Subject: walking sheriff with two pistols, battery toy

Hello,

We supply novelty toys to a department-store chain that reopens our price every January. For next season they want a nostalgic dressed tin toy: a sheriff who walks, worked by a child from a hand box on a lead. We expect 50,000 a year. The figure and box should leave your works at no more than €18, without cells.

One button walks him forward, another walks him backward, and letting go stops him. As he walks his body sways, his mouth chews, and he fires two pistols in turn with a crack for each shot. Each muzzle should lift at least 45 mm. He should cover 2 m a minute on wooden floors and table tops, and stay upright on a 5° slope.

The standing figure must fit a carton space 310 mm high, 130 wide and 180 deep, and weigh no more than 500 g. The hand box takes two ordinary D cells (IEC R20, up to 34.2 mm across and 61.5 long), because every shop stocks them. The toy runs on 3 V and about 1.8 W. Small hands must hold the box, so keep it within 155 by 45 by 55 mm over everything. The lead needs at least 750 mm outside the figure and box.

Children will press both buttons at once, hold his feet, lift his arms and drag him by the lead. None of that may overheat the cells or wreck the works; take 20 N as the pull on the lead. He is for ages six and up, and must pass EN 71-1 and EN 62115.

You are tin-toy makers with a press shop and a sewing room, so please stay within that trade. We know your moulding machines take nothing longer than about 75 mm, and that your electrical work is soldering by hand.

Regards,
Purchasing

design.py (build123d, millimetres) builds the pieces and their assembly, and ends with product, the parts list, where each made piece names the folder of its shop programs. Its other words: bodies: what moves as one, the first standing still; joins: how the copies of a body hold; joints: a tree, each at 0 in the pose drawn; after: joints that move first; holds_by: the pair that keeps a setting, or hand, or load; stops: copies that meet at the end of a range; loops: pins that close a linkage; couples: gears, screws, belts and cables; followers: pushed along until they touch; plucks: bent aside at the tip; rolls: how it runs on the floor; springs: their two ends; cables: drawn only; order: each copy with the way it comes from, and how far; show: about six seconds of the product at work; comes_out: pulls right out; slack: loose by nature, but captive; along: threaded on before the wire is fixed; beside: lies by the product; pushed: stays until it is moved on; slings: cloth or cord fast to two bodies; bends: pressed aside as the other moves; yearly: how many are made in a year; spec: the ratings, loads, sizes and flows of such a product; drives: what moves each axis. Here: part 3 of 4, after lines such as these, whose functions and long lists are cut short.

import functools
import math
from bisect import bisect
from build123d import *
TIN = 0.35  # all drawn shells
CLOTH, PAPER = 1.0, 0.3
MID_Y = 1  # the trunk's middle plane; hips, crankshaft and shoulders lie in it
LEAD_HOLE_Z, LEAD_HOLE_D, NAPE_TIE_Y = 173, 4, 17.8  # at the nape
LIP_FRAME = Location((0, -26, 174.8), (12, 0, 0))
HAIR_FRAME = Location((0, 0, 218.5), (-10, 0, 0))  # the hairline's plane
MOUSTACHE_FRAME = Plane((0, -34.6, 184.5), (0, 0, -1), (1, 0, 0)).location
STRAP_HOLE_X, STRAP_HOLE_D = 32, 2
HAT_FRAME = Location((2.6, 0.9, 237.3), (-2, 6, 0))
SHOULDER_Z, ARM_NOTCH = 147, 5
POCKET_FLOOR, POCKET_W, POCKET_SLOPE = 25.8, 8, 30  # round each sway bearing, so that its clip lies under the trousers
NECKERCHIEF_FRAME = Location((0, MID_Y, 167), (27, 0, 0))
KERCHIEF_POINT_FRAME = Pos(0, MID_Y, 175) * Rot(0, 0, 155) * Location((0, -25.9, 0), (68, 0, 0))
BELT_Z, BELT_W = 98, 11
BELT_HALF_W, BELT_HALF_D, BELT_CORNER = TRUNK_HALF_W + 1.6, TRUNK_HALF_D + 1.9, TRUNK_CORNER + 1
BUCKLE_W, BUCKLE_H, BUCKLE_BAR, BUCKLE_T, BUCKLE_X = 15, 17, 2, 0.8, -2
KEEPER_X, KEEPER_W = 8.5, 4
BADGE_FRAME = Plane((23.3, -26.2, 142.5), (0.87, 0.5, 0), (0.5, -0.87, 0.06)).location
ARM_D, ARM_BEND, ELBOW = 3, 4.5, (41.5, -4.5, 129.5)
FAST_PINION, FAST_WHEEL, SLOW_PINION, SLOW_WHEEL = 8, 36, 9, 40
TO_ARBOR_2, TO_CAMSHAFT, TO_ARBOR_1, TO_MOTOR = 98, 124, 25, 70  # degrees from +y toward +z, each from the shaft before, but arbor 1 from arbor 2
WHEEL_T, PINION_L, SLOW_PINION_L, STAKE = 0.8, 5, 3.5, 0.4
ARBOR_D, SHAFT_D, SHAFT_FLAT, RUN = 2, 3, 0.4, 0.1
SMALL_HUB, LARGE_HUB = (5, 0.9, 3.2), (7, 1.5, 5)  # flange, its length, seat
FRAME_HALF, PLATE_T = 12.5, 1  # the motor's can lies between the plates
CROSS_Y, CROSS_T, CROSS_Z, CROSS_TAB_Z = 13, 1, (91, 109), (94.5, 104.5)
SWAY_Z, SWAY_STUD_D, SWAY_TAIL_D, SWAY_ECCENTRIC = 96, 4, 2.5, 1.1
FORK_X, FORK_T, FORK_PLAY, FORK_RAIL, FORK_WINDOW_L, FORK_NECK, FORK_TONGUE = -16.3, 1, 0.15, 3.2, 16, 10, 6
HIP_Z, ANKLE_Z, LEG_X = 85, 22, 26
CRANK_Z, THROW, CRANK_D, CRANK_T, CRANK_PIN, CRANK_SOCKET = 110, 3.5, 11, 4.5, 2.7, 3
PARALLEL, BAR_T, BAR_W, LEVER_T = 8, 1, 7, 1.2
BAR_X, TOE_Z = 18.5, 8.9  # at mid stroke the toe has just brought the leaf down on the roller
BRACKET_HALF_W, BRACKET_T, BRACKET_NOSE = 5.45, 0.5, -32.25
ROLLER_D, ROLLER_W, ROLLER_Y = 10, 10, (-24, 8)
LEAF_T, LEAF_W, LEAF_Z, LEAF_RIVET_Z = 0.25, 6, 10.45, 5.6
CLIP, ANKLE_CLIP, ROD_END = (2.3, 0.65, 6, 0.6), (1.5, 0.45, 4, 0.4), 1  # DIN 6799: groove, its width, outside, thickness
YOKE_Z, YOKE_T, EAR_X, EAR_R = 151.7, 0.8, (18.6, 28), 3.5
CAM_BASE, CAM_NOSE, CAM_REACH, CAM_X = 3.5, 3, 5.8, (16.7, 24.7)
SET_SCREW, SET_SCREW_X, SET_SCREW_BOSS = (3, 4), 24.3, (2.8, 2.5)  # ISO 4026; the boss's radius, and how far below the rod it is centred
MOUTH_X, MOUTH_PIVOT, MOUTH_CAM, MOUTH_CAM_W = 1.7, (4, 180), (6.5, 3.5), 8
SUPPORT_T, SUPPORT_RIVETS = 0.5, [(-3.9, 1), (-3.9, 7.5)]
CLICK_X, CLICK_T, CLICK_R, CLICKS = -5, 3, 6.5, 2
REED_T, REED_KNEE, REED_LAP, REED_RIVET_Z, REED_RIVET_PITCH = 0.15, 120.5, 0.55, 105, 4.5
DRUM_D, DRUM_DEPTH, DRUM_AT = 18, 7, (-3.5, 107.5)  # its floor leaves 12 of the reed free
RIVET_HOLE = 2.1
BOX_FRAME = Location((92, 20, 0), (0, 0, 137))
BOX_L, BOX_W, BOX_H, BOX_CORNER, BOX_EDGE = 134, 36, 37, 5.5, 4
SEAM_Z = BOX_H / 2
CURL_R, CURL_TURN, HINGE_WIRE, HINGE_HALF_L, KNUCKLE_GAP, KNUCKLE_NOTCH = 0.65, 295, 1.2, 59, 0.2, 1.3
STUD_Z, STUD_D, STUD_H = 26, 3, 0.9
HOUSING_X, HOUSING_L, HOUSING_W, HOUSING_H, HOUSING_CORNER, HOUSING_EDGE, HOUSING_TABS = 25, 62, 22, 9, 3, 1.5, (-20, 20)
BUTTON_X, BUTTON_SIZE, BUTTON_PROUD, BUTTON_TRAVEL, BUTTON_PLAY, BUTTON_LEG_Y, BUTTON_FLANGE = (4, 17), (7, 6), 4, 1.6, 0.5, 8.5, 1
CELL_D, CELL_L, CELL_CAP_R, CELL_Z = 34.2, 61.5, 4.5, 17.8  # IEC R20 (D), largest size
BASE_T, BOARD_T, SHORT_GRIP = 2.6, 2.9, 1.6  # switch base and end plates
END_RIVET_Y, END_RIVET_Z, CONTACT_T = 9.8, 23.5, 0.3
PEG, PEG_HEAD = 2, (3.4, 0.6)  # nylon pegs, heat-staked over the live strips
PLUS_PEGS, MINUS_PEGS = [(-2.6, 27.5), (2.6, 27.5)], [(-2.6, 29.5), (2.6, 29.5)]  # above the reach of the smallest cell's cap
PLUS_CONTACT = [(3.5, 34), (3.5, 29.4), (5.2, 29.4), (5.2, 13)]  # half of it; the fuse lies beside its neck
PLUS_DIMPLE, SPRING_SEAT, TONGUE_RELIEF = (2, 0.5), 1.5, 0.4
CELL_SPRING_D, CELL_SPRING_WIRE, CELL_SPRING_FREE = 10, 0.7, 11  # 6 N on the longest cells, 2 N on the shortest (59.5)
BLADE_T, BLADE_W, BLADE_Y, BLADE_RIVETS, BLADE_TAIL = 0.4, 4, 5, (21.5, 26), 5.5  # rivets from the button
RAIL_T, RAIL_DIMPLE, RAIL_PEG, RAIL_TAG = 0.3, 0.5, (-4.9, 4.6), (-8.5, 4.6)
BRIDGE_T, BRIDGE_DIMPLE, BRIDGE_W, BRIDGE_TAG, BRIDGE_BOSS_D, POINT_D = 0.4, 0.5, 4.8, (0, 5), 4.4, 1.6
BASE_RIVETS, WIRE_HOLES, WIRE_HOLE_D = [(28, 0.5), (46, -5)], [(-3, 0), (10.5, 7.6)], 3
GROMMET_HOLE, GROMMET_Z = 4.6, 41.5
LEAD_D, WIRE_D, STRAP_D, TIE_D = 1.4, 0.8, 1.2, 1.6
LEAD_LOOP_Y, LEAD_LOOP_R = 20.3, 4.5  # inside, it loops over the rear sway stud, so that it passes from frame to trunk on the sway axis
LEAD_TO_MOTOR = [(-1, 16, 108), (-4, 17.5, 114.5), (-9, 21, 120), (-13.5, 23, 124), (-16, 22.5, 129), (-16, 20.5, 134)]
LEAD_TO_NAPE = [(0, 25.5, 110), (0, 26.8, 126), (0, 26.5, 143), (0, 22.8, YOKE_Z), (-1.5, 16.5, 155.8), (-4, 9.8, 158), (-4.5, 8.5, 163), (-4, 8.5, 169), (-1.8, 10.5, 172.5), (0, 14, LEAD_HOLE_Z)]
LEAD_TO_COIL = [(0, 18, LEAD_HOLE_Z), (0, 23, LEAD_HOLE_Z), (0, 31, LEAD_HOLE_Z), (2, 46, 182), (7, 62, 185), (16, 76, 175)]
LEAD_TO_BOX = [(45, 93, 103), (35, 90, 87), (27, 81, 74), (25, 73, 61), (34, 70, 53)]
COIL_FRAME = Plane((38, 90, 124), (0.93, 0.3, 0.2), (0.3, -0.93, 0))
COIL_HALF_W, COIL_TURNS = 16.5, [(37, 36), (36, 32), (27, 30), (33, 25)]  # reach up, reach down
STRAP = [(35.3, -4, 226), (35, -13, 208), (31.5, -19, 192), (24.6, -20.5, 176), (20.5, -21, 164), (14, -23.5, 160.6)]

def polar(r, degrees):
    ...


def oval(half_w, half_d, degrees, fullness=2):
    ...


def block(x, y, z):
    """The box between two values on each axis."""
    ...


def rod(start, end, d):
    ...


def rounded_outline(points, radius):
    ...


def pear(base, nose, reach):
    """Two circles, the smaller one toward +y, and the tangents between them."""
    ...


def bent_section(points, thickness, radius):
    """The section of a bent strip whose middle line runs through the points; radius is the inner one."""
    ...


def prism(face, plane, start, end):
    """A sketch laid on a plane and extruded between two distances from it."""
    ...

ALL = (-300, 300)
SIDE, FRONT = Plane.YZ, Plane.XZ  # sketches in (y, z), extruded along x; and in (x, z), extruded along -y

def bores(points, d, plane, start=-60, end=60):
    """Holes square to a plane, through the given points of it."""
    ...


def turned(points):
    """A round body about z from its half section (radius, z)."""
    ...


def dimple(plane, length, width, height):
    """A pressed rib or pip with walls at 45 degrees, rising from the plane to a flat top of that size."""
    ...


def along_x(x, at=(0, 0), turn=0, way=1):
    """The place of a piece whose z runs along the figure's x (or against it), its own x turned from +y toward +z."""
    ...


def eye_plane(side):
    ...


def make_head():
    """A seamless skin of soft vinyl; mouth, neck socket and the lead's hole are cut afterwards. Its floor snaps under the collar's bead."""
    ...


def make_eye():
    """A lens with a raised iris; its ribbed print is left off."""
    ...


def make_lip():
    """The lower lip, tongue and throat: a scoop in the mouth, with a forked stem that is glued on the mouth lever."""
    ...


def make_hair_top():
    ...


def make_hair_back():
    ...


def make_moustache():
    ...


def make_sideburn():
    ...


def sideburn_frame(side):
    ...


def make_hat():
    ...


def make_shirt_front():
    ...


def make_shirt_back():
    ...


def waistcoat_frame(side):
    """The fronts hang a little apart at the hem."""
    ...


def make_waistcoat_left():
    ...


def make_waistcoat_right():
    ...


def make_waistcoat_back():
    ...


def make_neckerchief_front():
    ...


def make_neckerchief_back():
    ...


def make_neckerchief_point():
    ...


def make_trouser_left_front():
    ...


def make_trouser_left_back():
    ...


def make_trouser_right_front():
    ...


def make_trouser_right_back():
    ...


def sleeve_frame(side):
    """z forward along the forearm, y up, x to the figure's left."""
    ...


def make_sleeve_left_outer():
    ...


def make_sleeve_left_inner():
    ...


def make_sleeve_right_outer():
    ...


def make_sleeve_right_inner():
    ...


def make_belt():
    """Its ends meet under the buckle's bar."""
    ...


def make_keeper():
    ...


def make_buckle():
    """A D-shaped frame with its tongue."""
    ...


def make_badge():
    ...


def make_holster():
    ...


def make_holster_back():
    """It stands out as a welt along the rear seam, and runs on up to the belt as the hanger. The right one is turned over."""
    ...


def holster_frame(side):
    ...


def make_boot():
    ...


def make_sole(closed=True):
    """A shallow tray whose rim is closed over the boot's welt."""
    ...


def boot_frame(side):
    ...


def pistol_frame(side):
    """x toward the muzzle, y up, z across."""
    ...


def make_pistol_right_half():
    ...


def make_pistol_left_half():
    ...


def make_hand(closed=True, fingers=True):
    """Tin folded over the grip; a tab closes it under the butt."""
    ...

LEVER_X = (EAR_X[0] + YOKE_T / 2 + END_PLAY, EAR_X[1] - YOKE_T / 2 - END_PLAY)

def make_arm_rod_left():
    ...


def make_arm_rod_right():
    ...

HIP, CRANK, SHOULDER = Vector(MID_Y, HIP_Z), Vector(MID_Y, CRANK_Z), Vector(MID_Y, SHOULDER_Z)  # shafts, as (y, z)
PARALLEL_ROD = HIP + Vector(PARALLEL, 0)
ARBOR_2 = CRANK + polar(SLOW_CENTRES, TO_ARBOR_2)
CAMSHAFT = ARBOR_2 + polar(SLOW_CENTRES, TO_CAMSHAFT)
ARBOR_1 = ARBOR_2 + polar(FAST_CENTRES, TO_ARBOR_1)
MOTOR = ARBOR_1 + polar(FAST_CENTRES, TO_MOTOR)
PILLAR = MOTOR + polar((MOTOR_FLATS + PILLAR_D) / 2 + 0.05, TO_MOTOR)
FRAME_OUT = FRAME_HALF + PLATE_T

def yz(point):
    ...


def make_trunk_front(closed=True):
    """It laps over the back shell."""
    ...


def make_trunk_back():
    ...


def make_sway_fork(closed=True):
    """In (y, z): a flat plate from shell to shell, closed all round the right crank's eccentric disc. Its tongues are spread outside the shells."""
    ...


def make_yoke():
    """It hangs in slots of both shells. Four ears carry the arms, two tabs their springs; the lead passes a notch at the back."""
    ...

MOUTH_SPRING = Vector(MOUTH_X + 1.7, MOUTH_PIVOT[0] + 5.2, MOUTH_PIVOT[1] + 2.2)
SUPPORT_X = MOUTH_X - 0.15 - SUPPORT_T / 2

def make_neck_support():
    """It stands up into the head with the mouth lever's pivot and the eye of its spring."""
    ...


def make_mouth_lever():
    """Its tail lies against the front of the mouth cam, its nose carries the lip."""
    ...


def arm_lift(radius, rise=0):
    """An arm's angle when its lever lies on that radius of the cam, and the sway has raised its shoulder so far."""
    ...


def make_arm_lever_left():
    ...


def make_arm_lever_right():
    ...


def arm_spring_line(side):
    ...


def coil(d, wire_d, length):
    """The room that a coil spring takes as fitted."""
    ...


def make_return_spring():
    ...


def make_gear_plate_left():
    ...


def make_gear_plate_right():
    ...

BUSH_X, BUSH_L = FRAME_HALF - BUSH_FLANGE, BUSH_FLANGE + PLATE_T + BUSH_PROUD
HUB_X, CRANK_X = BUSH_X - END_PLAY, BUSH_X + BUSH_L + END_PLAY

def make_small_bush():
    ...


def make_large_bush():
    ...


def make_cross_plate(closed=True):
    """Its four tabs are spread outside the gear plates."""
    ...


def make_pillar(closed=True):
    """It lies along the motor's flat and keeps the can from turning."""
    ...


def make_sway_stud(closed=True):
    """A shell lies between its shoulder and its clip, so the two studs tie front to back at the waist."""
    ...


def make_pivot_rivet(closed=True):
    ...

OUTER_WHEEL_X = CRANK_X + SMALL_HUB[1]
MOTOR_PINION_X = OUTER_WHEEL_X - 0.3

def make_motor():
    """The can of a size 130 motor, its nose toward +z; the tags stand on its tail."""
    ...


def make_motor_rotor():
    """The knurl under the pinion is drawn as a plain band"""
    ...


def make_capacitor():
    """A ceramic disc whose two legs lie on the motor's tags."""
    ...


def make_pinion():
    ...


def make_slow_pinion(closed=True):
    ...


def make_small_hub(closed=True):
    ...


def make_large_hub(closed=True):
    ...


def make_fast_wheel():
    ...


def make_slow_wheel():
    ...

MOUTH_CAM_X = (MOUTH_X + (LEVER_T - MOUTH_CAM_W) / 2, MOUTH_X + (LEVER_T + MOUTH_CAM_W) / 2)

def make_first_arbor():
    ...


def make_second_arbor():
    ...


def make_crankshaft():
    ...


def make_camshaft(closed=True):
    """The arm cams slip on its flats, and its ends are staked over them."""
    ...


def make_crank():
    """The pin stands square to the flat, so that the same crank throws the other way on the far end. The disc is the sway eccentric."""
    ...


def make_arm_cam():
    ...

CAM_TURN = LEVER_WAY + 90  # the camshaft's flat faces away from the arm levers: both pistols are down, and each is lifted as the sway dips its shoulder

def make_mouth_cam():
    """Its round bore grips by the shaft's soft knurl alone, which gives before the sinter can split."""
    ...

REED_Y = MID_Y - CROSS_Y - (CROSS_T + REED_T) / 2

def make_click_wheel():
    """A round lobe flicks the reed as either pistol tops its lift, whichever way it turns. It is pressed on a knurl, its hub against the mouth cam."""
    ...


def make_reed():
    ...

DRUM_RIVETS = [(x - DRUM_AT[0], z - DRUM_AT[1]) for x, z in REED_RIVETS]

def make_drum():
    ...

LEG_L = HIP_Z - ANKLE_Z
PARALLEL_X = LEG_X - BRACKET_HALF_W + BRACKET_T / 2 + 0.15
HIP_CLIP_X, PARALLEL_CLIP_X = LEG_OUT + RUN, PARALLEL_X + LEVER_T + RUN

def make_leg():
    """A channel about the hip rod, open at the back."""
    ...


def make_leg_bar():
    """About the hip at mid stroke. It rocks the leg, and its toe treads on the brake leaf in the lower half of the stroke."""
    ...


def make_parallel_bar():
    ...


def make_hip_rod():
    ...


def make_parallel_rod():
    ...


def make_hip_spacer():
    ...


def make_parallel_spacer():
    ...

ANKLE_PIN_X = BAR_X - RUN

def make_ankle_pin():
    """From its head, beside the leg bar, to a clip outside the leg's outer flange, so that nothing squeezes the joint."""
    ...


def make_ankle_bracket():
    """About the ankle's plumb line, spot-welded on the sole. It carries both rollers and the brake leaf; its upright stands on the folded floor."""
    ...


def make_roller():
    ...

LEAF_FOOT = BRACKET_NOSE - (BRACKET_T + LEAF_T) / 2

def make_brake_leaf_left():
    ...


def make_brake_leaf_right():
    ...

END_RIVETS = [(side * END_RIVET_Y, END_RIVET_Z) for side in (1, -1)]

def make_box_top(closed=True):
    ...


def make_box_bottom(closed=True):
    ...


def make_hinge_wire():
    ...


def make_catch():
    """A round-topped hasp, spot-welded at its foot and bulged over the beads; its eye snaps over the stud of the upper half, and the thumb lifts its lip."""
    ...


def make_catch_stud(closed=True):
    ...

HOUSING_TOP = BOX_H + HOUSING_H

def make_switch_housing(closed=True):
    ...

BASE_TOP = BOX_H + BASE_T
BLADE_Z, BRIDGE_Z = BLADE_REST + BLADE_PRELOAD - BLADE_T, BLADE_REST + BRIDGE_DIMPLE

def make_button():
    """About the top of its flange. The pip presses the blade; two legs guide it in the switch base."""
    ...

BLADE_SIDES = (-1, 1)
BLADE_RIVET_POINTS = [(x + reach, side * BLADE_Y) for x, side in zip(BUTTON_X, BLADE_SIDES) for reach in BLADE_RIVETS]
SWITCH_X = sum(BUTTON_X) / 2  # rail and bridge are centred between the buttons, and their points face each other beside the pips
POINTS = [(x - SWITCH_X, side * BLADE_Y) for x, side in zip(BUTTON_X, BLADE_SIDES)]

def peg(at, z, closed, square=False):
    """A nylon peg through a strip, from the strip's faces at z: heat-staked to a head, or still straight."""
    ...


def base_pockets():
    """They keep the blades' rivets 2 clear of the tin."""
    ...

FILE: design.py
def make_switch_base(closed=True):
    with BuildPart() as base:
        with BuildSketch(Plane((HOUSING_X + 1, 0, BOX_H))):
            RectangleRounded(HOUSING_L - 9, HOUSING_W - 1.2, 1.5)
        extrude(amount=BASE_T)
        for x, side in zip(BUTTON_X, BLADE_SIDES):
            with BuildSketch(Plane((x + sum(BLADE_RIVETS) / 2, side * BLADE_Y, BASE_TOP))):
                SlotCenterToCenter(BLADE_RIVETS[1] - BLADE_RIVETS[0], 6.6)
            extrude(amount=BLADE_Z - BASE_TOP)
        add(rod((SWITCH_X, 0, BASE_TOP), (SWITCH_X, 0, BRIDGE_Z), BRIDGE_BOSS_D))
        add(peg((SWITCH_X, 0), (BRIDGE_Z, BRIDGE_Z + BRIDGE_T), closed, square=True))
        add(peg((SWITCH_X + RAIL_PEG[0], RAIL_PEG[1]), (BASE_TOP, BASE_TOP + RAIL_T), closed))
        add(base_pockets(), mode=Mode.SUBTRACT)
        add(bores(BLADE_RIVET_POINTS + BASE_RIVETS, RIVET_HOLE, Plane.XY) + bores(WIRE_HOLES[1:], 2 * WIRE_D, Plane.XY), mode=Mode.SUBTRACT)
        add(bores([(x, side * BUTTON_LEG_Y) for x in BUTTON_X for side in (1, -1)], 1.95, Plane.XY), mode=Mode.SUBTRACT)
    return base.part


def make_switch_blade():
    """About the button's pip. The second blade is the same, turned over."""
    near, far, end = BLADE_Y - BLADE_W / 2, BLADE_Y + BLADE_W / 2, BLADE_RIVETS[1] + BLADE_TAIL
    with BuildPart() as blade:
        with BuildSketch():
            add(rounded_outline([(-2, -1.5), (2, -1.5), (2, near), (end, near), (end, far), (-2, far)], 0.6))
            with Locations(*((x, BLADE_Y) for x in BLADE_RIVETS)):
                Circle(RIVET_HOLE / 2, mode=Mode.SUBTRACT)
        extrude(amount=BLADE_T)
    return blade.part


def make_plus_rail(dimpled=True):
    """It lies round the bridge's boss. A blade meets its point 0.5 before the button stops, and then twists."""
    with BuildPart() as rail:
        with BuildSketch():
            SlotCenterPoint((0, 0), POINTS[1], 4)
            SlotCenterPoint(Vector(RAIL_PEG) / 2, RAIL_PEG, 3.2)
            SlotCenterPoint((Vector(RAIL_PEG) + Vector(RAIL_TAG)) / 2, RAIL_TAG, 2)
            Circle(BRIDGE_BOSS_D / 2 + 1.5)
            Circle((BRIDGE_BOSS_D + RUN) / 2, mode=Mode.SUBTRACT)
            with Locations(RAIL_PEG):
                Circle(PEG)
                Circle((PEG + RUN) / 2, mode=Mode.SUBTRACT)
        extrude(amount=RAIL_T)
        for at in POINTS if dimpled else ():
            add(dimple(Plane((*at, RAIL_T)), POINT_D, POINT_D, RAIL_DIMPLE))
            add(dimple(Plane((*at, 0)), POINT_D, POINT_D, RAIL_DIMPLE - 0.05), mode=Mode.SUBTRACT)
    return rail.part


def make_minus_bridge(dimpled=True):
    """Both blades press up against its two points until a button takes one away. A square peg keeps it from turning."""
    with BuildPart() as bridge:
        with BuildSketch():
            SlotCenterPoint((0, 0), POINTS[1], BRIDGE_W)
            SlotCenterPoint(Vector(BRIDGE_TAG) / 2, BRIDGE_TAG, 2)
            Rectangle(PEG + RUN, PEG + RUN, mode=Mode.SUBTRACT)
        extrude(amount=BRIDGE_T)
        for x, y in POINTS if dimpled else ():
            plane = Plane((x, y, 0), z_dir=(0, 0, -1))
            add(dimple(plane, POINT_D, POINT_D, BRIDGE_DIMPLE))
            add(dimple(plane.offset(-BRIDGE_T), POINT_D, POINT_D, BRIDGE_DIMPLE - 0.05), mode=Mode.SUBTRACT)
    return bridge.part


def end_plate(pegs, closed):
    """x across the box, y up; z from the end wall toward the cells. No live metal passes through it, and its tongue hangs clear of the lower half."""
    with BuildPart() as plate:
        with BuildSketch():
            add(rounded_outline([(12.5, 32.6), (-12.5, 32.6), (-12.5, 20), (-7, 20), (-7, 10.8), (7, 10.8), (7, 20), (12.5, 20)], 1.5))
            with Locations(*END_RIVETS):
                Circle(RIVET_HOLE / 2, mode=Mode.SUBTRACT)
        extrude(amount=BOARD_T)
        add(block(ALL, (0, 19.5), (0, TONGUE_RELIEF)), mode=Mode.SUBTRACT)
        add([peg(at, (BOARD_T, BOARD_T + CONTACT_T), closed) for at in pegs])
    return plate.part


def make_plus_plate(closed=True):
    return end_plate(PLUS_PEGS, closed)


def spring_pocket():
    return prism(rounded_outline([(5.6, 26), (-5.6, 26), (-5.6, 12.2), (5.6, 12.2)], 0.4), Plane.XY, SPRING_SEAT, BOARD_T)


def make_minus_plate(closed=True):
    with BuildPart() as plate:
        add(end_plate(MINUS_PEGS, closed))
        add(spring_pocket(), mode=Mode.SUBTRACT)
    return plate.part


CELLS_MEET = BOARD_T + CONTACT_T + PLUS_DIMPLE[1] + CELL_L + TIN - BOX_L / 2  # along the box
CELL_SPRING_L = BOX_L / 2 - TIN - SPRING_SEAT - CONTACT_T - CELLS_MEET - CELL_L


def make_plus_contact(dimpled=True):
    """Laid out like its plate."""
    d, height = PLUS_DIMPLE
    with BuildPart() as contact:
        with BuildSketch(Plane.XY.offset(BOARD_T)):
            add(rounded_outline(PLUS_CONTACT + [(-x, y) for x, y in PLUS_CONTACT[::-1]], 0.8))
            with Locations(*PLUS_PEGS):
                Circle((PEG + RUN) / 2, mode=Mode.SUBTRACT)
        extrude(amount=CONTACT_T)
        if dimpled:
            add(dimple(Plane((0, CELL_Z, BOARD_T + CONTACT_T)), d, d, height))
            add(dimple(Plane((0, CELL_Z, BOARD_T)), d, d, height), mode=Mode.SUBTRACT)
    return contact.part


def make_minus_contact():
    """Laid out like its plate, and cranked into the pocket, where the spring is soldered on it."""
    foot, seat = BOARD_T + CONTACT_T / 2, SPRING_SEAT + CONTACT_T / 2
    with BuildPart() as contact:
        add(prism(bent_section([(34, foot), (25.7, foot), (23.5, seat), (12.6, seat)], CONTACT_T, 1), SIDE, -5.2, 5.2))
        add(bores(MINUS_PEGS, PEG + RUN, Plane.XY), mode=Mode.SUBTRACT)
    return contact.part


def make_cell_spring():
    return coil(CELL_SPRING_D, CELL_SPRING_WIRE, CELL_SPRING_L)


def end_frame(way):
    return Plane((way * (BOX_L / 2 - TIN), 0, 0), (0, -way, 0), (-way, 0, 0)).location


FUSE_Y, FUSE_Z = 32.4, BOARD_T + CONTACT_T


def make_fuse():
    """A battery strap 5.2 wide, laid out like the plus plate; one tab lies on the contact, the other is cut short for the wire."""
    with BuildPart() as fuse:
        add(block((3.8, 12.8), (FUSE_Y - 2.6, FUSE_Y + 2.6), (FUSE_Z - 0.25, FUSE_Z + 0.75)))
        add(block((-3, 15), (FUSE_Y - 1.95, FUSE_Y + 1.95), (FUSE_Z, FUSE_Z + 0.2)))
    return fuse.part


def make_paper_insert():
    w, floor = BOX_W / 2 - TIN - PAPER / 2, TIN + PAPER / 2
    with BuildPart() as insert:
        add(prism(bent_section([(-w, SEAM_Z - 2), (-w, floor), (w, floor), (w, SEAM_Z - 2)], PAPER, 8), SIDE, -58, 58))
    return insert.part


def make_cell():
    """IEC R20, its plus toward +z."""
    r = CELL_D / 2
    return turned([(0, 0), (r - 0.8, 0), (r, 0.8), (r, CELL_L - 2.3), (r - 0.8, CELL_L - 1.5), (CELL_CAP_R + 0.2, CELL_L - 1.5), (CELL_CAP_R, CELL_L), (0, CELL_L)])


def grommet(hole, wall):
    """A rubber grommet round a wall from z = 0 to wall."""
    r = hole / 2
    return turned([(r - 0.8, -0.9), (r + 0.8, -0.9), (r + 0.8, 0), (r, 0), (r, wall), (r + 0.8, wall), (r + 0.8, wall + 0.9), (r - 0.8, wall + 0.9)])


def make_grommet():
    return grommet(GROMMET_HOLE, TIN)


# ---------------------------------------------------------------- standard parts

def make_rivet(grip):
    with BuildPart() as rivet:
        with BuildSketch(Plane.XZ):
            with BuildLine():
                TangentArc((0, 1.2), (1.75, 0), tangent=(1, 0))
                Polyline((1.75, 0), (1, 0), (1, -grip), (1.75, -grip))
                TangentArc((0, -grip - 1.2), (1.75, -grip), tangent=(1, 0))
                Line((0, -grip - 1.2), (0, 1.2))
            make_face()
        revolve(axis=Axis.Z)
    return rivet.part


def make_dowel(length):
    r = ARBOR_D / 2
    return turned([(0, 0), (r - 0.2, 0), (r, 0.2), (r, length - 0.2), (r - 0.2, length), (0, length)])


def make_cable_tie():
    """Drawn tight round both cores of the lead, with its tail cut off; the face that takes the pull lies at z = 0."""
    with BuildPart() as tie:
        add(rod((0, 0, -1.8), (0, 0, 0), 2 * LEAD_D + 1.8))
        add(block((LEAD_D + 0.2, LEAD_D + 3.4), (-1.3, 1.3), (-3.3, 0)))
        add(rod((0, 0, -4), (0, 0, 1), 2 * LEAD_D), mode=Mode.SUBTRACT)
    return tie.part


def make_stud_tie():
    """Drawn tight round the rear sway stud, along z, and both cores of the lead, which lie on it toward +y."""
    r, band, w = SWAY_STUD_D / 2, 0.9, 1.8
    with BuildPart() as tie:
        add(prism(pear(r + band, LEAD_D + band, r + 0.3), Plane.XY, -w / 2, w / 2))
        add(block((-1.6, 1.6), (-r - 0.2, -r - 3.4), (-1.3, 1.3)))
        add(prism(pear(r, LEAD_D, r + 0.3), Plane.XY, -w, w), mode=Mode.SUBTRACT)
    return tie.part


def make_clip(sizes):
    groove, _, outside, thickness = sizes
    gap, r = 0.42 * groove, outside / 2
    with BuildPart() as clip:
        with BuildSketch():
            Circle(r)
            Circle(groove / 2, mode=Mode.SUBTRACT)
            Polygon((0, -gap), (0.3 * groove, -gap), (r, -1.35 * gap), (r, 1.35 * gap), (0.3 * groove, gap), (0, gap), align=None, mode=Mode.SUBTRACT)
        extrude(amount=thickness)
    return clip.part


def make_set_screw():
    d, length = SET_SCREW
    with BuildPart() as screw:
        add(turned([(0, 0), (d / 2, 0), (d / 2, 0.35 - length), (d / 2 - 0.35, -length), (0, -length)]))
        with BuildSketch():
            RegularPolygon(d / 4, 6, major_radius=False)
        extrude(amount=-d / 2, mode=Mode.SUBTRACT)
    return screw.part


# ---------------------------------------------------------------- assembly

SIDES = (1, -1)  # the first copy is the left one
SPINDLE_L = 12
ANKLE = Vector(MID_Y, ANKLE_Z)
DRUM_FRAME = Plane((DRUM_AT[0], REED_Y - REED_T / 2, DRUM_AT[1]), (1, 0, 0), (0, -1, 0)).location
BELT_FRONT = MID_Y - BELT_HALF_D - CLOTH / 2
BUTTON_Z, BOX_TIE_X = HOUSING_TOP - TIN, HOUSING_X + HOUSING_L / 2 - TIN - 1
HINGE, LID_SWING = (0, -BOX_W / 2 - CURL_R, SEAM_Z), 140


def meshed(toward):
    """How a slow wheel is turned to mesh with the slow pinion, from which it lies that way."""
    return toward + 180 - (180 - toward * SLOW_PINION) / SLOW_WHEEL


def facing(at, way):
    return Plane(at, z_dir=way).location


def foot_frame(side):
    return Pos(side * LEG_X, MID_Y, 0)


if __name__ == "__main__":
    eye, sideburn, holster, holster_back = make_eye(), make_sideburn(), make_holster(), make_holster_back()
    right_half, left_half, hand, spring = make_pistol_right_half(), make_pistol_left_half(), make_hand(), make_return_spring()
    cross_plate, stud, pivot, pinion, large_hub = make_cross_plate(), make_sway_stud(), make_pivot_rivet(), make_pinion(), make_large_hub()
    fast_wheel, slow_wheel, crank, arm_cam = make_fast_wheel(), make_slow_wheel(), make_crank(), make_arm_cam()
    leg, leg_bar, parallel_bar, hip_spacer, parallel_spacer, clip = make_leg(), make_leg_bar(), make_parallel_bar(), make_hip_spacer(), make_parallel_spacer(), make_clip(CLIP)
    ankle_pin, bracket, roller, spindle, boot, sole = make_ankle_pin(), make_ankle_bracket(), make_roller(), make_dowel(SPINDLE_L), make_boot(), make_sole()
    button, blade, cell, tie, ankle_clip, set_screw = make_button(), make_switch_blade(), make_cell(), make_cable_tie(), make_clip(ANKLE_CLIP), make_set_screw()
    support_rivet, drum_rivet, leaf_rivet = make_rivet(YOKE_T + SUPPORT_T), make_rivet(CROSS_T + REED_T + TIN), make_rivet(BRACKET_T + LEAF_T)
    switch_rivet, base_rivet, end_rivet, small_bush, large_bush = make_rivet(SHORT_GRIP), make_rivet(BASE_T + TIN), make_rivet(BOARD_T + TIN), make_small_bush(), make_large_bush()
    assembly = Compound(children=[
        along_x(FRAME_HALF) * make_gear_plate_left(),  # Gear plate left-1
        along_x(-FRAME_OUT) * make_gear_plate_right(),  # Gear plate right-1
        *[along_x(side * BUSH_X, arbor, 0, side) * small_bush for side in SIDES for arbor in (ARBOR_1, ARBOR_2)],  # Small bush
        *[along_x(side * BUSH_X, shaft, 0, side) * large_bush for side in SIDES for shaft in (CRANK, CAMSHAFT)],  # Large bush
        *[FRONT.offset(way * CROSS_Y - MID_Y - CROSS_T / 2).location * cross_plate for way in SIDES],  # Cross plate
        *[facing((0, MID_Y - way * (CROSS_Y + CROSS_T / 2), SWAY_Z), (0, -way, 0)) * stud for way in SIDES],  # Sway stud
        along_x(0, PILLAR) * make_pillar(),  # Pillar-1
        make_reed(),  # Reed-1
        DRUM_FRAME * make_drum(),  # Drum-1
        *[DRUM_FRAME * Pos(*at, TIN) * drum_rivet for at in DRUM_RIVETS],  # Drum rivet
        along_x(0, MOTOR, TO_MOTOR) * make_motor(),  # Motor-1
        along_x(0, MOTOR) * make_motor_rotor(),  # Motor rotor-1
        along_x(0, MOTOR, TO_MOTOR) * make_capacitor(),  # Capacitor-1
        along_x(MOTOR_PINION_X, MOTOR, TO_MOTOR + 180) * pinion,  # Pinion-1
        along_x(0, ARBOR_1) * make_first_arbor(),  # First arbor-1
        along_x(CRANK_X, ARBOR_1) * make_small_hub(),  # Small hub-1
        along_x(OUTER_WHEEL_X, ARBOR_1, TO_MOTOR + 180 / FAST_WHEEL) * fast_wheel,  # Fast wheel-1
        along_x(HUB_X, ARBOR_1, TO_ARBOR_1 + 180, -1) * pinion,  # Pinion-2
        along_x(0, ARBOR_2) * make_second_arbor(),  # Second arbor-1
        along_x(HUB_X - SLOW_PINION_L, ARBOR_2, TO_ARBOR_1 + 180 / FAST_WHEEL, -1) * fast_wheel,  # Fast wheel-2
        along_x(HUB_X, ARBOR_2, 0, -1) * make_slow_pinion(),  # Slow pinion-1
        *[along_x(HUB_X, shaft, 0, -1) * large_hub for shaft in (CRANK, CAMSHAFT)],  # Large hub
        *[along_x(HUB_X - LARGE_HUB[1], shaft, meshed(way), -1) * slow_wheel for shaft, way in ((CRANK, TO_ARBOR_2 + 180), (CAMSHAFT, TO_CAMSHAFT))],  # Slow wheel
        along_x(0, CRANK) * make_crankshaft(),  # Crankshaft-1
        *[along_x(side * CRANK_X, CRANK, 0, side) * crank for side in SIDES],  # Crank
        along_x(0, CAMSHAFT, CAM_TURN) * make_camshaft(),  # Camshaft-1
        *[along_x(side * CRANK_X, CAMSHAFT, CAM_TURN, side) * arm_cam for side in SIDES],  # Arm cam
        along_x(MOUTH_CAM_X[0], CAMSHAFT, CAM_TURN) * make_mouth_cam(),  # Mouth cam-1
        along_x(CLICK_X - CLICK_T / 2, CAMSHAFT, CAM_TURN) * make_click_wheel(),  # Click wheel-1

        along_x(0, HIP) * make_hip_rod(),  # Hip rod-1
        along_x(0, PARALLEL_ROD) * make_parallel_rod(),  # Parallel rod-1
        *[along_x(side * FRAME_OUT, HIP, 0, side) * hip_spacer for side in SIDES],  # Hip spacer
        *[along_x(side * FRAME_OUT, PARALLEL_ROD, 0, side) * parallel_spacer for side in SIDES],  # Parallel spacer
        *[along_x(side * x, at, 90, side) * clip for x, at in ((HIP_CLIP_X, HIP), (PARALLEL_CLIP_X, PARALLEL_ROD)) for side in SIDES],  # Clip
        *[Pos(side * LEG_X, MID_Y, HIP_Z) * leg for side in SIDES],  # Leg
        *[along_x(side * (BAR_X + BAR_T / 2) - BAR_T / 2, HIP + Vector(0, side * THROW)) * leg_bar for side in SIDES],  # Leg bar
        *[along_x(side * PARALLEL_X, PARALLEL_ROD - Vector(0, LEG_L / 2), 0, side) * parallel_bar for side in SIDES],  # Parallel bar
        *[along_x(side * ANKLE_PIN_X, ANKLE, 0, side) * ankle_pin for side in SIDES],  # Ankle pin
        *[along_x(side * HIP_CLIP_X, ANKLE, 0, side) * ankle_clip for side in SIDES],  # Ankle clip
        *[foot_frame(side) * bracket for side in SIDES],  # Ankle bracket
        *[along_x(side * (LEG_X - BRACKET_HALF_W + BRACKET_T / 2), ANKLE + Vector(PARALLEL, 0), 0, side) * pivot for side in SIDES],  # Pivot rivet
        *[foot_frame(side) * along_x(0, (y, ROLLER_D / 2)) * roller for side in SIDES for y in ROLLER_Y],  # Roller
        *[foot_frame(side) * along_x(-SPINDLE_L / 2, (y, ROLLER_D / 2)) * spindle for side in SIDES for y in ROLLER_Y],  # Roller spindle
        foot_frame(1) * make_brake_leaf_left(),  # Brake leaf left-1
        foot_frame(-1) * make_brake_leaf_right(),  # Brake leaf right-1
        *[foot_frame(side) * facing((0, LEAF_FOOT - LEAF_T / 2, LEAF_RIVET_Z), (0, -1, 0)) * leaf_rivet for side in SIDES],  # Leaf rivet
        *[boot_frame(side) * sole for side in SIDES],  # Sole
        *[boot_frame(side) * Pos(0, 0, TIN) * boot for side in SIDES],  # Boot

        make_trunk_front(),  # Trunk front-1

        make_trunk_back(),  # Trunk back-1
        *[Plane((0, MID_Y - way * (POCKET_FLOOR + RUN), SWAY_Z), (0, 0, 1), (0, -way, 0)).location * clip for way in SIDES],  # Sway clip
        along_x(FORK_X - FORK_T / 2) * make_sway_fork(),  # Sway fork-1
        make_yoke(),  # Yoke-1
        make_neck_support(),  # Neck support-1
        *[Pos(*at, YOKE_Z + YOKE_T / 2 + SUPPORT_T) * support_rivet for at in SUPPORT_RIVETS],  # Support rivet
        along_x(SUPPORT_X + SUPPORT_T / 2, MOUTH_PIVOT) * pivot,  # Pivot rivet-3
        along_x(MOUTH_X) * make_mouth_lever(),  # Mouth lever-1
        LIP_FRAME * make_lip(),  # Lip-1
        *[facing(start, end - start) * spring for start, end in map(arm_spring_line, SIDES)],  # Return spring
        Pos(MOUTH_SPRING) * spring,  # Return spring-3
        along_x(LEVER_X[0], SHOULDER) * make_arm_lever_left(),  # Arm lever left-1
        along_x(-LEVER_X[0], SHOULDER, 0, -1) * make_arm_lever_right(),  # Arm lever right-1
        make_arm_rod_left(),  # Arm rod left-1
        make_arm_rod_right(),  # Arm rod right-1
        *[facing((side * SET_SCREW_X, MID_Y, SHOULDER_Z - ARM_D / 2 - SET_SCREW[1]), (0, 0, -1)) * set_screw for side in SIDES],  # Set screw
        *[pistol_frame(side) * right_half for side in SIDES],  # Pistol right half
        *[pistol_frame(side) * left_half for side in SIDES],  # Pistol left half
        *[pistol_frame(side) * hand for side in SIDES],  # Hand

        make_head(),  # Head-1
        *[eye_plane(side).location * eye for side in SIDES],  # Eye
        HAIR_FRAME * make_hair_top(),  # Hair top-1
        HAIR_FRAME * make_hair_back(),  # Hair back-1
        *[sideburn_frame(side) * sideburn for side in SIDES],  # Sideburn
        MOUSTACHE_FRAME * make_moustache(),  # Moustache-1
        HAT_FRAME * make_hat(),  # Hat-1
        make_shirt_front(),  # Shirt front-1
        make_shirt_back(),  # Shirt back-1
        sleeve_frame(1) * make_sleeve_left_outer(),  # Sleeve left outer-1
        sleeve_frame(1) * make_sleeve_left_inner(),  # Sleeve left inner-1
        sleeve_frame(-1) * make_sleeve_right_outer(),  # Sleeve right outer-1
        sleeve_frame(-1) * make_sleeve_right_inner(),  # Sleeve right inner-1
        make_trouser_left_front(),  # Trouser left front-1
        make_trouser_left_back(),  # Trouser left back-1
        make_trouser_right_front(),  # Trouser right front-1
        make_trouser_right_back(),  # Trouser right back-1
        Pos(0, MID_Y, BELT_Z) * make_belt(),  # Belt-1
        Location((BUCKLE_X, BELT_FRONT, BELT_Z), (90, 0, 0)) * make_buckle(),  # Buckle-1
        Location((KEEPER_X, BELT_FRONT, BELT_Z), (90, 0, 0)) * make_keeper(),  # Keeper-1
        *[holster_frame(side) * holster for side in SIDES],  # Holster
        *[holster_frame(side) * along_x(-CLOTH * (side > 0), turn=90 - 90 * side, way=side) * holster_back for side in SIDES],  # Holster back
        waistcoat_frame(1) * make_waistcoat_left(),  # Waistcoat left-1
        waistcoat_frame(-1) * make_waistcoat_right(),  # Waistcoat right-1
        waistcoat_frame(0) * make_waistcoat_back(),  # Waistcoat back-1
        BADGE_FRAME * make_badge(),  # Badge-1
        NECKERCHIEF_FRAME * make_neckerchief_front(),  # Neckerchief front-1
        NECKERCHIEF_FRAME * make_neckerchief_back(),  # Neckerchief back-1
        KERCHIEF_POINT_FRAME * make_neckerchief_point(),  # Neckerchief point-1

        BOX_FRAME * make_box_bottom(),  # Box bottom-1
        BOX_FRAME * make_catch(),  # Catch-1
        BOX_FRAME * make_paper_insert(),  # Paper insert-1
        *[BOX_FRAME * facing((CELLS_MEET + x, 0, CELL_Z), (-1, 0, 0)) * cell for x in (0, CELL_L)],  # Cell
        BOX_FRAME * facing(HINGE, (1, 0, 0)) * make_hinge_wire(),  # Hinge wire-1
        BOX_FRAME * make_box_top(),  # Box top-1
        BOX_FRAME * facing((0, BOX_W / 2, STUD_Z), (0, 1, 0)) * make_catch_stud(),  # Catch stud-1
        BOX_FRAME * end_frame(1) * make_minus_plate(),  # Minus plate-1
        BOX_FRAME * end_frame(-1) * make_plus_plate(),  # Plus plate-1
        *[BOX_FRAME * end_frame(way) * Pos(*at, BOARD_T) * end_rivet for way in SIDES for at in END_RIVETS],  # End rivet
        BOX_FRAME * end_frame(1) * make_minus_contact(),  # Minus contact-1
        BOX_FRAME * end_frame(-1) * make_plus_contact(),  # Plus contact-1
        BOX_FRAME * end_frame(1) * Pos(0, CELL_Z, SPRING_SEAT + CONTACT_T) * make_cell_spring(),  # Cell spring-1
        BOX_FRAME * end_frame(-1) * make_fuse(),  # Fuse-1
        BOX_FRAME * make_switch_base(),  # Switch base-1
        *[BOX_FRAME * Pos(*at, BASE_TOP) * base_rivet for at in BASE_RIVETS],  # Base rivet
        BOX_FRAME * Pos(SWITCH_X, 0, BASE_TOP) * make_plus_rail(),  # Plus rail-1
        BOX_FRAME * Location((BUTTON_X[0], 0, BLADE_Z + BLADE_T), (180, 0, 0)) * blade,  # Switch blade-1
        BOX_FRAME * Pos(BUTTON_X[1], 0, BLADE_Z) * blade,  # Switch blade-2
        BOX_FRAME * Pos(SWITCH_X, 0, BRIDGE_Z) * make_minus_bridge(),  # Minus bridge-1
        *[BOX_FRAME * Pos(*at, BLADE_Z + BLADE_T) * switch_rivet for at in BLADE_RIVET_POINTS],  # Switch rivet
        *[BOX_FRAME * Pos(x, 0, BUTTON_Z) * button for x in BUTTON_X],  # Button
        BOX_FRAME * make_switch_housing(),  # Switch housing-1
        BOX_FRAME * facing((HOUSING_X + HOUSING_L / 2 - TIN, 0, GROMMET_Z), (1, 0, 0)) * make_grommet(),  # Grommet-1
        BOX_FRAME * Plane((BOX_TIE_X, 0, GROMMET_Z), (0, -1, 0), (1, 0, 0)).location * tie,  # Cable tie-1
        Plane((0, NAPE_TIE_Y, LEAD_HOLE_Z), (0, 0, 1), (0, 1, 0)).location * tie,  # Cable tie-2
        Plane((0, LEAD_LOOP_Y, SWAY_Z), (-1, 0, 0), (0, 1, 0)).location * make_stud_tie(),  # Stud tie-1
    ])


# ---------------------------------------------------------------- product

def xyz(point):
    return [round(v, 3) for v in Vector(point)]


def on_shaft(at, x=0):
    return xyz((x, *tuple(at)[:2]))


def in_box(*point):
    return Plane(BOX_FRAME).from_local_coords(point)


def box_way(*way):
    return xyz(in_box(*way) - in_box(0, 0, 0))


def copies(name, count=2, first=1):
    return [f"{name}-{k}" for k in range(first, first + count)]


def made(material, finish, *names, **words):
    return {name: {"folder": name.lower().replace(" ", "_"), "material": material, "finish": finish, **words} for name in names}


def put(names, way=None, travel=60, **words):
    return {"put": [names] if isinstance(names, str) else names, **({"from": xyz(way), "travel": travel} if way else {}), **words}


def cord(d, finish, stations):
    """A cable through (body, point) stations; at each it heads from the station before to the one after."""
    points = [Vector(p) for _, p in stations]
    ways = [((points[min(k + 1, len(points) - 1)] - p) + (p - points[max(k - 1, 0)])).normalized() for k, p in enumerate(points)]
    return {"d": d, "finish": finish, "through": [[body, xyz(p), xyz(way)] for (body, _), p, way in zip(stations, points, ways)]}


def coil_points():
    points = []
    for turn, (up, down) in enumerate(COIL_TURNS):
        for step in range(12):
            way = polar(1, 90 - 30 * step)
            layer = turn + step / 12
            points.append(COIL_FRAME.from_local_coords(((COIL_HALF_W - 1.5 * (turn % 2)) * way.X, (up if way.Y > 0 else down) * way.Y, 4 - 2 * layer)))
    return points + [COIL_FRAME.from_local_coords(p) for p in ((0, 31, -4.3), (9, 19, -4.6), (14, 0, -4))]


def side_by_side(stations, beside):
    """The stations of one core, which starts on that side of the twin lead's middle line and doesn't twist."""
    points, moved = [Vector(p) for _, p in stations], []
    for k, (body, _) in enumerate(stations):
        way = (points[min(k + 1, len(points) - 1)] - points[max(k - 1, 0)]).normalized()
        beside = (beside - way * beside.dot(way)).normalized()
        moved.append((body, points[k] + beside * LEAD_D / 2))
    return moved, beside


def lead_core(core):
    """One of the twin lead's cores, from a motor tag to a switch blade."""
    grommet_x, on_blade = HOUSING_X + HOUSING_L / 2, BLADE_Z + BLADE_T + LEAD_D / 2
    loop = [(0, *yz(Vector(LEAD_LOOP_Y, SWAY_Z + (SWAY_STUD_D + LEAD_D) / 2 + LEAD_LOOP_R) + polar(LEAD_LOOP_R, degrees))) for degrees in range(180, 361, 45)]
    to_motor, _ = side_by_side([("frame", p) for p in loop[2::-1] + LEAD_TO_MOTOR], Vector(core, 0, 0))
    to_box, beside = side_by_side([("frame", p) for p in loop[3:]] + [("trunk", p) for p in LEAD_TO_NAPE + LEAD_TO_COIL] + [("frame", p) for p in coil_points() + LEAD_TO_BOX], Vector(core, 0, 0))
    at_tag = lambda along, up: ("frame", (-FRAME_HALF - 3.2, *yz(MOTOR + polar(along, TO_MOTOR + 90) + polar(up + LEAD_D / 2, TO_MOTOR))))
    tag = [at_tag(-3, 0.8)] if core < 0 else [at_tag(3, 0.8), at_tag(-3.5, 0.9 + LEAD_D)]
    side = math.copysign(1, beside.dot(Vector(box_way(0, 1, 0))))
    tail = BUTTON_X[side > 0] + BLADE_RIVETS[1] + BLADE_TAIL
    inside = [(grommet_x + 8, 0.7, GROMMET_Z + 1), (grommet_x + 2, 0.7, GROMMET_Z), (grommet_x - 1.5, 0.7, GROMMET_Z), (grommet_x - 5.3, 0.7, GROMMET_Z), (tail + 0.5, 2.2, on_blade - 0.3), (tail - 2, BLADE_Y - 0.5, on_blade)]
    return cord(LEAD_D, "#b3141c plastic", [*tag, *to_motor[::-1], *to_box, *(("lid", in_box(x, side * y, z)) for x, y, z in inside)])


def box_wire(colour, points, tag, z):
    """From a cell contact through the lid to a solder tag of the switch, whose upper face lies at z."""
    return cord(WIRE_D, f"{colour} plastic", [("lid", in_box(*p)) for p in (*points, (SWITCH_X + tag[0], tag[1], z + WIRE_D / 2))])


def coil_tie(side, height, tail):
    ring = [(side * (COIL_HALF_W - 0.8) + p.X, height + 0.12 * k, p.Y) for k, p in enumerate(oval(4.2, 7, 180 + 45 * k) for k in range(9))]
    return cord(TIE_D, "#9ccb8a plastic", [("frame", COIL_FRAME.from_local_coords(p)) for p in ring + [(ring[0][0] + x, height + y, z) for x, y, z in tail]])


def hat_strap():
    """Each end is knotted on top of the brim."""
    on_hat = lambda side, p: Plane(HAT_FRAME).from_local_coords((side * (STRAP_HOLE_X + p.X), p.Y, p.Z))
    knot = [Vector(1.5, -3.5, 4.2), *(polar(1.4, 60 * k) + Vector(0.8, 0, 4 - 0.2 * k) for k in range(7)), Vector(0, 0, 1.5), Vector(0, 0, -2)]
    half = lambda side: [on_hat(side, p) for p in knot] + [(side * x, y, z) for x, y, z in STRAP]
    return cord(STRAP_D, "black fabric", [("trunk", p) for p in half(1) + half(-1)[::-1]])


X, Y, Z, AHEAD = Vector(1, 0, 0), Vector(0, 1, 0), Vector(0, 0, 1), [-1, 0, 0]  # a shaft that turns about AHEAD walks the figure forward
BOX_X, BOX_Y = Vector(box_way(1, 0, 0)), Vector(box_way(0, 1, 0))
NAMED_SIDES = (("left", 1, 1), ("right", -1, 2))  # name, side, number of the copy
STRIDE = math.degrees(math.asin(THROW / (CRANK_Z - HIP_Z)))
STEP = 4 * LEG_L * THROW / (CRANK_Z - HIP_Z)  # walked in one turn of the crank
SWAY = math.degrees((SWAY_ECCENTRIC + FORK_PLAY) / -FORK_X)  # the trunk is top-heavy, so it leans through the fork's play
SHOULDER_RISE = sum(CAM_X) / 2 * math.sin(math.radians(SWAY))  # over the arm cams, either way
ARM_RANGE = [arm_lift(CAM_BASE, SHOULDER_RISE), arm_lift(CAM_NOSE + CAM_REACH, -SHOULDER_RISE)]
MOUTH_SWING = math.degrees((MOUTH_CAM[0] - MOUTH_CAM[1]) / (MOUTH_PIVOT[1] - CAMSHAFT.Y))
TROUSERS = [f"Trouser {name} {face}-1" for name, *_ in NAMED_SIDES for face in ("front", "back")]
ROLLERS = [(f"{name} {place} roller", name, side, y, 2 * (n - 1) + k) for name, side, n in NAMED_SIDES for k, (place, y) in enumerate(zip(("front", "rear"), ROLLER_Y), 1)]
SHELLS = ["Trunk front-1", "Trunk back-1"]
POLES = ("Minus", "Plus")  # at the lead's end of the box, and at its free end
LID = ["Box top-1", "Catch stud-1", *(f"{pole} {piece}-1" for pole in POLES for piece in ("plate", "contact")), "Cell spring-1", *copies("End rivet", 4), "Fuse-1",
       "Switch base-1", *copies("Base rivet"), "Plus rail-1", *copies("Switch blade"), "Minus bridge-1", *copies("Switch rivet", 4), "Switch housing-1", "Grommet-1"]
BOX_RIVETS = [*((rivet, "Box top-1", "Switch base-1") for rivet in copies("Base rivet")),
              *((rivet, "Box top-1", f"{POLES[k // 2]} plate-1") for k, rivet in enumerate(copies("End rivet", 4))),
              *zip(copies("Switch rivet", 4), ["Switch base-1"] * 4, sorted(copies("Switch blade") * 2))]
BUSHES = {name: copies("Small bush", 2, 2 * n - 1) + copies("Large bush", 2, 2 * n - 1) for name, _, n in NAMED_SIDES}
STEEL, TINNED, RED = "steel DC01", "tin", "#b3201c paint"


def leg_group(name, side, n):
    rollers = [step for k in (2 * n - 1, 2 * n) for step in (put(f"Roller-{k}", Z, 30), put(f"Roller spindle-{k}", X * side, 20))]
    return {"group": f"{name} leg", "steps": [
        put(f"Sole-{n}"), put(f"Ankle bracket-{n}", Z, 30), *rollers, put(f"Parallel bar-{n}", Z), put(f"Pivot rivet-{n}", X * side, 6), put(f"Brake leaf {name}-1", Z, 30),
        put(f"Leaf rivet-{n}", -Y, 10), put(f"Boot-{n}", Z, 100), put(f"Leg-{n}", Z, 100), put(f"Leg bar-{n}", Z, 110), put(f"Ankle pin-{n}", X * -side, 20), put(f"Ankle clip-{n}", -Y, 6)]}


def arm_steps(name, side, n):
    pistol = Plane(pistol_frame(side))
    return [{"group": f"{name} sleeve", "steps": [put(f"Sleeve {name} outer-1"), put(f"Sleeve {name} inner-1", X * -side, 30)]},
            put(f"@{name} sleeve", along=f"Arm rod {name}-1"),
            put(f"Pistol left half-{n}", -pistol.z_dir, 15), put(f"Pistol right half-{n}", pistol.z_dir, 15), put(f"Hand-{n}", path=[xyz(pistol.y_dir * 7 - pistol.x_dir * 5), xyz(pistol.y_dir * 22)])]


product = {
    "name": "Two-gun walking sheriff",
    "yearly": 50000,
    "pieces": {
        **made(STEEL, TINNED, "Gear plate left", "Gear plate right", "Cross plate", "Drum", "Fast wheel", "Slow wheel", "Leg bar", "Parallel bar",
               "Trunk front", "Trunk back", "Sway fork", "Yoke", "Neck support", "Mouth lever"),
        **made(STEEL, "black paint", "Leg", "Ankle bracket", "Sole", "Hat"),
        **made(STEEL, "#7c2016 paint", "Boot"),
        **made(STEEL, "#e8c09c paint", "Hand"),
        **made(STEEL, "chrome", "Buckle"),
        **made(STEEL, RED, "Box top", "Box bottom", "Switch housing"),
        **made("stainless spring steel 301", RED, "Catch", flexible=True),
        **made("cold-heading steel C10C", "zinc steel", "Sway stud", "Catch stud", "Pillar", "Pivot rivet", "Ankle pin", "Hip rod", "Parallel rod"),
        **made("cold-heading steel C10C", "steel", "First arbor", "Second arbor", "Crankshaft", "Camshaft"),
        **made("mild steel S235", "zinc steel", "Arm rod left", "Arm rod right", "Hinge wire"),
        **made("brass C260", "brass", "Slow pinion", "Small hub", "Large hub", "Hip spacer", "Parallel spacer", "Plus rail", "Minus bridge", "Plus contact", "Minus contact"),
        **made("brass C360", "brass", "Pinion", "Small bush", "Large bush"),
        **made("sintered bronze", "bronze", "Crank"),
        **made("sintered steel", "steel", "Arm cam", "Mouth cam", "Click wheel", "Arm lever left", "Arm lever right"),
        **made("spring steel", "blackened steel", "Reed", "Brake leaf left", "Brake leaf right", flexible=True),
        **made("spring steel", "steel", "Return spring"),
        **made("spring steel", TINNED, "Cell spring"),
        **made("phosphor bronze", "bronze", "Switch blade", flexible=True),
        **made("PA6", "#4a2a18 plastic", "Switch base", "Plus plate", "Minus plate"),
        **made("rubber", "black rubber", "Roller"),
        **made("PS", "black plastic", "Pistol left half", "Pistol right half"),
        **made("PS", "#f1ead8 plastic", "Button"),
        **made("PS", "#6b7472 plastic", "Eye"),
        **made("PS", "#b5121f plastic", "Lip"),
        **made("PVC", "#e8bf9a plastic", "Head"),
        **made("felt", "#5a1f26 fabric", "Hair top", "Hair back", "Sideburn", "Moustache"),
        **made("fabric", "#b5121f fabric", "Shirt front", "Shirt back", "Sleeve left outer", "Sleeve left inner", "Sleeve right outer", "Sleeve right inner"),
        **made("fabric", "#333c58 fabric", *(name[:-2] for name in TROUSERS)),
        **made("fabric", "#e6dc82 fabric", "Neckerchief front", "Neckerchief back", "Neckerchief point"),
        **made("felt", "#141414 fabric", "Waistcoat left", "Waistcoat right", "Waistcoat back"),
        **made("felt", "#d9a94c fabric", "Badge"),
        **made("leather", "#161616 plastic", "Belt", "Keeper", "Holster", "Holster back"),
        **made("card", "card", "Paper insert"),
        "Motor": {"bought": "DC motor size 130, 3 V 2 W, 6500 rpm, knurled shaft", "finish": "zinc steel", "material": "steel", "grams": 16},
        "Motor rotor": {"bought": "DC motor size 130, 3 V 2 W, 6500 rpm, knurled shaft", "finish": "steel", "material": "steel", "grams": 0.8},
        "Capacitor": {"bought": "ceramic disc capacitor 100 nF 50 V", "finish": "#c98a3a plastic", "material": "ceramic", "grams": 0.2},
        "Fuse": {"bought": "resettable PTC strap fuse 0.7 A 15 V, trips at 1.45 A", "finish": "#d9b23a plastic", "material": "epoxy", "grams": 0.2},
        "Cell": {"bought": "zinc-carbon D cell R20, 1.5 V", "finish": "#27408b paint", "material": "zinc", "grams": 95},
        "Grommet": {"bought": "rubber grommet 3 x 4.6", "finish": "#b3141c rubber", "material": "rubber", "grams": 0.1},
        "Cable tie": {"bought": "nylon cable tie 1.8 x 71", "finish": "white plastic", "material": "PA6", "grams": 0.03},
        "Stud tie": {"bought": "nylon cable tie 1.8 x 71", "finish": "white plastic", "material": "PA6", "grams": 0.04},
        "Roller spindle": {"bought": f"ISO2338 {ARBOR_D}x{SPINDLE_L}"},
        "Clip": {"bought": f"DIN6799 {CLIP[0]}"},
        "Sway clip": {"bought": f"DIN6799 {CLIP[0]}"},
        "Ankle clip": {"bought": f"DIN6799 {ANKLE_CLIP[0]}"},
        "Set screw": {"bought": f"ISO4026 M{SET_SCREW[0]}x{SET_SCREW[1]}"},
        "Support rivet": {"bought": f"RIVET 2x{YOKE_T + SUPPORT_T:g}"},
        "Drum rivet": {"bought": f"RIVET 2x{CROSS_T + REED_T + TIN:g}"},
        "Leaf rivet": {"bought": f"RIVET 2x{BRACKET_T + LEAF_T:g}"},
        "Base rivet": {"bought": f"RIVET 2x{BASE_T + TIN:g}"},
        "End rivet": {"bought": f"RIVET 2x{BOARD_T + TIN:g}", "finish": "blackened steel"},
        "Switch rivet": {"bought": f"RIVET 2x{SHORT_GRIP}", "finish": "brass"},
    },
    "bodies": {
        "frame": ["Gear plate left-1", "Gear plate right-1"],
        "rotor": ["Motor rotor-1", "Pinion-1"],
        "first arbor": ["First arbor-1", "Small hub-1", "Fast wheel-1", "Pinion-2"],
        "second arbor": ["Second arbor-1", "Fast wheel-2", "Slow pinion-1"],
        "crankshaft": ["Crankshaft-1", "Large hub-1", "Slow wheel-1", *copies("Crank")],
        "camshaft": ["Camshaft-1", "Large hub-2", "Slow wheel-2", *copies("Arm cam"), "Mouth cam-1", "Click wheel-1"],
        **{f"{name} leg": [f"Leg-{n}", f"Ankle pin-{n}", f"Ankle clip-{n}"] for name, _, n in NAMED_SIDES},
        **{f"{name} leg bar": [f"Leg bar-{n}"] for name, _, n in NAMED_SIDES},
        **{f"{name} parallel bar": [f"Parallel bar-{n}"] for name, _, n in NAMED_SIDES},
        **{f"{name} boot": [f"Ankle bracket-{n}", f"Pivot rivet-{n}", f"Brake leaf {name}-1", f"Leaf rivet-{n}", f"Sole-{n}", f"Boot-{n}"] for name, _, n in NAMED_SIDES},
        **{body: [f"Roller-{k}", f"Roller spindle-{k}"] for body, *_, k in ROLLERS},
        "trunk": [*SHELLS, "Sway fork-1", "Yoke-1", "Neck support-1", *copies("Support rivet"), "Pivot rivet-3", *copies("Return spring", 3),
                  "Head-1", *copies("Eye"), "Hair top-1", "Hair back-1", *copies("Sideburn"), "Moustache-1", "Hat-1", "Shirt front-1", "Shirt back-1", *TROUSERS,
                  "Belt-1", "Buckle-1", "Keeper-1", *copies("Holster"), *copies("Holster back"), "Waistcoat left-1", "Waistcoat right-1", "Waistcoat back-1", "Badge-1",
                  "Neckerchief front-1", "Neckerchief back-1", "Neckerchief point-1"],
        **{f"{name} arm": [f"Arm rod {name}-1", f"Arm lever {name}-1", f"Set screw-{n}", f"Sleeve {name} outer-1", f"Sleeve {name} inner-1", f"Pistol left half-{n}", f"Pistol right half-{n}", f"Hand-{n}"]
           for name, _, n in NAMED_SIDES},
        "jaw": ["Mouth lever-1", "Lip-1"],
        "lid": LID,
        "cells": copies("Cell"),
        "box tie": ["Cable tie-1"],
        "nape tie": ["Cable tie-2"],
        "back button": ["Button-1"],
        "forward button": ["Button-2"],
    },
    "joins": [
        *[[piece, plate, "stake"] for piece in (*copies("Cross plate"), "Pillar-1") for plate in ("Gear plate left-1", "Gear plate right-1")],
        *[[f"Sway stud-{n}", f"Cross plate-{n}", "stake"] for n in (1, 2)],
        *[[ring, f"Gear plate {name}-1", "press"] for name, rings in BUSHES.items() for ring in rings],
        *[[rivet, piece, "stake"] for rivet in copies("Drum rivet") for piece in ("Drum-1", "Cross plate-1")],
        ["Capacitor-1", "Motor-1", "solder"], ["Stud tie-1", "Sway stud-2", "tie"],
        ["Pinion-1", "Motor rotor-1", "press"], ["Pinion-2", "First arbor-1", "press"], ["Small hub-1", "First arbor-1", "press"], ["Small hub-1", "Fast wheel-1", "stake"],
        ["Slow pinion-1", "Second arbor-1", "press"], ["Slow pinion-1", "Fast wheel-2", "stake"],
        *[[f"Large hub-{n}", f"Slow wheel-{n}", "stake"] for n in (1, 2)],
        *[[piece, "Crankshaft-1", "press"] for piece in ("Large hub-1", *copies("Crank"))],
        *[[piece, "Camshaft-1", "press"] for piece in ("Large hub-2", "Mouth cam-1", "Click wheel-1")], *[["Camshaft-1", cam, "stake"] for cam in copies("Arm cam")],
        *[[f"Roller-{k}", f"Roller spindle-{k}", "press"] for *_, k in ROLLERS],
        *[join for name, _, n in NAMED_SIDES for join in (
            [f"Pivot rivet-{n}", f"Ankle bracket-{n}", "stake"], [f"Ankle bracket-{n}", f"Sole-{n}", "weld"], [f"Sole-{n}", f"Boot-{n}", "crimp"],
            [f"Pistol left half-{n}", f"Pistol right half-{n}", "glue"], [f"Pistol right half-{n}", f"Arm rod {name}-1", "glue"],
            [f"Hand-{n}", f"Pistol right half-{n}", "glue"], [f"Sleeve {name} outer-1", f"Sleeve {name} inner-1", "sew"], [f"Sleeve {name} inner-1", f"Arm rod {name}-1", "glue"],
            [f"Eye-{n}", "Head-1", "glue"], [f"Sideburn-{n}", "Head-1", "glue"], [f"Holster-{n}", f"Holster back-{n}", "sew"], [f"Holster back-{n}", "Belt-1", "sew"],
            [f"Waistcoat {name}-1", "Waistcoat back-1", "sew"], [f"Trouser {name} front-1", f"Trouser {name} back-1", "sew"],
            [f"Trouser {name} front-1", f"Leg-{n}", "glue"], [f"Trouser {name} back-1", f"Leg-{n}", "glue"])],
        ["Trunk front-1", "Trunk back-1", "stake"], *[["Sway fork-1", shell, "stake"] for shell in SHELLS], ["Pivot rivet-3", "Neck support-1", "stake"], ["Lip-1", "Mouth lever-1", "glue"],
        *[["Head-1", shell, "snap"] for shell in SHELLS], *[[plush, "Head-1", "glue"] for plush in ("Hair top-1", "Hair back-1", "Moustache-1")], ["Hat-1", "Hair top-1", "rests"],
        ["Shirt front-1", "Trunk front-1", "glue"], ["Shirt front-1", "Shirt back-1", "sew"], *[[panel, "Belt-1", "sew"] for panel in TROUSERS], ["Trouser left front-1", "Trunk front-1", "glue"],
        *[[f"Trouser left {face}-1", f"Trouser right {face}-1", "sew"] for face in ("front", "back")],
        ["Buckle-1", "Belt-1", "glue"], ["Keeper-1", "Belt-1", "sew"], ["Waistcoat left-1", "Shirt front-1", "sew"], ["Badge-1", "Waistcoat left-1", "glue"],
        *[[f"Neckerchief {part}-1", "Neckerchief back-1", "sew"] for part in ("front", "point")], ["Neckerchief front-1", "Waistcoat left-1", "sew"],
        # The end knuckles are pinched on the hinge wire, and drawn as wide as the others
        ["Catch-1", "Box bottom-1", "weld"], ["Paper insert-1", "Box bottom-1", "glue"], ["Box bottom-1", "Hinge wire-1", "crimp"],
        ["Switch housing-1", "Box top-1", "stake"], ["Catch stud-1", "Box top-1", "stake"], ["Fuse-1", "Plus contact-1", "solder"], ["Cell spring-1", "Minus contact-1", "solder"],
        ["Grommet-1", "Switch housing-1", "snap"],
        *[[f"{pole} plate-1", f"{pole} contact-1", "stake"] for pole in POLES], *[["Switch base-1", strip, "stake"] for strip in ("Plus rail-1", "Minus bridge-1")],
        *[[rivet, piece, "stake"] for rivet, *pieces in BOX_RIVETS for piece in pieces],
    ],
    "joints": [
        *[{"name": name, "type": "hinge", "on": "frame", "moves": body, "at": on_shaft(at), "axis": AHEAD}
          for name, body, at in (("crank", "crankshaft", CRANK), ("second arbor", "second arbor", ARBOR_2), ("camshaft", "camshaft", CAMSHAFT), ("first arbor", "first arbor", ARBOR_1), ("rotor", "rotor", MOTOR))],
